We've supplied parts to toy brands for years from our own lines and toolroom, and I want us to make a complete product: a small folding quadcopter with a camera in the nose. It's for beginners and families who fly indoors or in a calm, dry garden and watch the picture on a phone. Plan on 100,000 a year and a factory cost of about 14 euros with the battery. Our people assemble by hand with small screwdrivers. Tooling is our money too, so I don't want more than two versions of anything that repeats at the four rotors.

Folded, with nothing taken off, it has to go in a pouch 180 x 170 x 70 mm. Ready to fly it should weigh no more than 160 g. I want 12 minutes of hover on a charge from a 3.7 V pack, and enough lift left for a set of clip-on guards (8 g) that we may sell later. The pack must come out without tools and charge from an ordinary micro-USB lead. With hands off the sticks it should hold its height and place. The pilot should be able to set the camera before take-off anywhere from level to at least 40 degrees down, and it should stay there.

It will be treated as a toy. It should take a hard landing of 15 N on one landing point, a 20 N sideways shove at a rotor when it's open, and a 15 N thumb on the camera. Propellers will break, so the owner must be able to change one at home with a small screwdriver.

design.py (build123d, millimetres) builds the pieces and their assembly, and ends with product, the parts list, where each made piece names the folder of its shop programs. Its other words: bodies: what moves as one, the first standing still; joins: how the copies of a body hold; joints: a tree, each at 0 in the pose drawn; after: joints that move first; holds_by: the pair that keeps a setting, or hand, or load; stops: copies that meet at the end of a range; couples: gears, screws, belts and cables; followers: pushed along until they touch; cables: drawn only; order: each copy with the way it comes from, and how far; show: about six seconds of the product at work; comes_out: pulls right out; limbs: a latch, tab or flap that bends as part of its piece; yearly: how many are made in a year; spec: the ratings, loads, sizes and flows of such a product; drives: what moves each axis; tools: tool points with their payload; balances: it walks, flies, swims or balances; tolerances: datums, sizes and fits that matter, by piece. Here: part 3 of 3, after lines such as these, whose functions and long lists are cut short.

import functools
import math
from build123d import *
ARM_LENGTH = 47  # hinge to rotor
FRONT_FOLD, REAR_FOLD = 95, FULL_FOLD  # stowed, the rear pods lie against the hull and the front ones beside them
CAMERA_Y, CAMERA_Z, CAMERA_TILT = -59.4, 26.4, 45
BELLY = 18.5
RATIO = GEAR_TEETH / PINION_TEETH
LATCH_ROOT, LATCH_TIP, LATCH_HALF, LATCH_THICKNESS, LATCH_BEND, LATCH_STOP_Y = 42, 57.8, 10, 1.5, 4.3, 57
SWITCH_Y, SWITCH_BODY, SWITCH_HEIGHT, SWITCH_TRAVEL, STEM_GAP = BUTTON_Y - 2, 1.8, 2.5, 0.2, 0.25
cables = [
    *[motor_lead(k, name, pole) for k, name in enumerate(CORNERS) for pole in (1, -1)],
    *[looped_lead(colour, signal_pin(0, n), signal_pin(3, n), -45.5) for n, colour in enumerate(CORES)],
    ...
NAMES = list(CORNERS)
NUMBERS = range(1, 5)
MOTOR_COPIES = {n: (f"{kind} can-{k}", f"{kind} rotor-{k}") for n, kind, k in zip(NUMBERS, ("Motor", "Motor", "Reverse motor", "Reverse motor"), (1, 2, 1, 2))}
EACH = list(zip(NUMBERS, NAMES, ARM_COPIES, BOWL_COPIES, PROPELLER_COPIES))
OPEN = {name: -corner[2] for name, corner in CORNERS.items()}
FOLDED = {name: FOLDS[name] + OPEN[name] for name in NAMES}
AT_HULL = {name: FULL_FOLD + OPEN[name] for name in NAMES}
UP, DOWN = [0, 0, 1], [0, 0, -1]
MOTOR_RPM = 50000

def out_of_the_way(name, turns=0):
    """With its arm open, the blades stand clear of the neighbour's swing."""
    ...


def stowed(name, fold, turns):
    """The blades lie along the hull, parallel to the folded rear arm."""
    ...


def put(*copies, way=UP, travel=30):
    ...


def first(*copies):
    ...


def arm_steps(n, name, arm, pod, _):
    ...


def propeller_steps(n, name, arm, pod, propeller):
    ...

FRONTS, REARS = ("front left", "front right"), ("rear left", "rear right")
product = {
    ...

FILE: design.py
    "followers": [
        *[{"joint": f"detent {name}", "between": [f"detent {name}", "Lower shell-1"], "toward": -1} for name in NAMES],
    ],
    "stops": [
        *[{"joint": f"fold {name}", "at": at, "between": [arm, "Lower shell-1"]} for _, name, arm, *_ in EACH for at in (OPEN[name], AT_HULL[name])],
        {"joint": "camera tilt", "at": 0, "between": ["Camera back-1", "Lower shell-1"]},
        {"joint": "camera tilt", "at": CAMERA_TILT, "between": ["Camera back-1", "Upper shell-1"]},
        {"joint": "battery", "at": 0, "between": ["Battery case-1", "Lower shell-1"]},
        {"joint": "battery latch", "at": LATCH_BEND, "between": ["battery latch", "Battery lid-1"]},
    ],
    "couples": [{"follows": f"motor {name}", "drive": f"rotor {name}", "ratio": -RATIO, "between": [f"Pinion-{n}", f"Main gear-{n}"]} for n, name, *_ in EACH],
    # The motor (0.45 ohm, 0.69 mN m an ampere, 0.2 A idle) gives 1.1 mN m at 1.8 A and 3.7 mN m at the board's limit of 5.6 A, through 6 to 1 at nine tenths efficiency; the speed is that without load.
    # The craft hovers at 5300 rpm, 4.2 mN m and 1.34 A a motor. With 0.24 ohm in cell, leads and switches it lifts 1.5 times its weight on a full cell, 1.25 at 3.7 V and 1.14 at 3.5 V.
    "drives": [{"joint": f"rotor {name}", "by": list(MOTOR_COPIES[n]), "rated": 0.006, "peak": 0.02, "speed": MOTOR_RPM * 6 / RATIO, "brake": False} for n, name, *_ in EACH],
    "tools": [{"on": "Lower shell-1", "at": [0, 0, BELLY], "payload_kg": 0.008}],
    "cables": cables,
    "order": [
        *[step for each in EACH for step in arm_steps(*each)],
        {"group": "camera", "steps": [
            first("Camera front-1"),
            put("Camera module-1", way=[0, 1, 0], travel=12),
            put("Camera back-1", way=[0, 1, 0], travel=8),
            put("Friction ring-1", way=[1, 0, 0], travel=6),
            put("Friction ring-2", way=[-1, 0, 0], travel=6),
        ]},
        {"group": "visor", "steps": [first("Visor-1"), put("Lamp-1", "Lamp-2", way=[0, 1, 0], travel=8)]},
        # the camera's flex is plugged in while the video board is still outside the hull
        {"group": "video board", "steps": [first("Video board-1"), put("Signal socket-4", "Flex socket-1", travel=6), put("Signal plug-4", "Flex tail-1", way=[0, -1, 0], travel=6)]},
        {"group": "flight board", "steps": [
            first("Flight board-1"),
            put(*(f"Motor socket-{n}" for n in NUMBERS), *(f"Signal socket-{n}" for n in (1, 2, 3)), travel=8),
            put("Power switch-1", "Switch plunger-1", "Barometer-1", "Common switch-1", travel=6),
            put("Battery socket-1", way=DOWN, travel=6),
        ]},
        {"group": "upper shell", "steps": [first("Upper shell-1"), put("Barometer foam-1", way=DOWN, travel=10)]},
        {"group": "battery", "steps": [first("Battery case-1"), put("Cell-1", "Protection board-1", travel=14), put("Battery lid-1", travel=10)]},
        first("Lower shell-1"),
        {"put": ["@camera"], "path": [[0, 0, 1.3], [0, 3, 0.6], [0, 0, 20]]},
        put("Flow sensor-1"),
        put("@video board"),
        put("Board screw-5", "Board screw-6"),
        put("@visor", travel=12),
        *[put(f"@arm {name}") for name in NAMES],
        put("@flight board"),
        put(*(f"Board screw-{n}" for n in NUMBERS)),
        # the plugs come crimped on their leads, which are laid in as each arm, lamp and board goes in
        put("Motor plug-1", "Motor plug-3", *(f"Signal plug-{n}" for n in (1, 2, 3)), way=[0, -1, 0], travel=6),
        put("Motor plug-2", "Motor plug-4", way=[0, 1, 0], travel=6),
        put("@upper shell"),
        put(*(f"Hinge screw-{n}" for n in NUMBERS), travel=14),
        put(*(f"Shell screw-{n}" for n in NUMBERS), way=DOWN, travel=16),
        *[step for each in EACH for step in propeller_steps(*each)],
        put("@battery", way=[0, 1, 0], travel=82),
    ],
    "show": [
        {"move": {f"fold {name}": OPEN[name] for name in NAMES}, "seconds": 0.8},
        {"move": {"switch": SWITCH_TRAVEL}, "seconds": 0.1},
        {"move": {"switch": 0}, "light": True, "seconds": 0.1},
        {"move": {**{f"rotor {name}": out_of_the_way(name, 6) for name in NAMES}, "camera tilt": CAMERA_TILT}, "seconds": 3, "steady": True},
        {"move": {**{f"fold {name}": FOLDED[name] for name in REARS}, **{f"rotor {name}": stowed(name, FOLDED[name], 6) for name in REARS}, "camera tilt": 0}, "seconds": 1},
        {"move": {f"rotor {name}": stowed(name, OPEN[name], 6) for name in FRONTS}, "seconds": 0.3},
        {"move": {**{f"fold {name}": FOLDED[name] for name in FRONTS}, **{f"rotor {name}": stowed(name, OPEN[name], 6) + FRONT_FOLD for name in FRONTS}}, "seconds": 0.9},
    ],
    "spec": {
        "grams": 152, "volts": 3.7, "watts": 19, "run_hours": 0.2,
        # a landing at 10 g on one leg, a hand that forces a pod against the arm's stop with 20 N, and a thumb on the camera
        "loads": [{"on": "Foot-1", "newtons": 15, "way": UP}, {"joint": "fold front left", "newton_metres": 20 * ARM_LENGTH / 1000}, {"joint": "camera tilt", "newtons": 15}],
    },
}
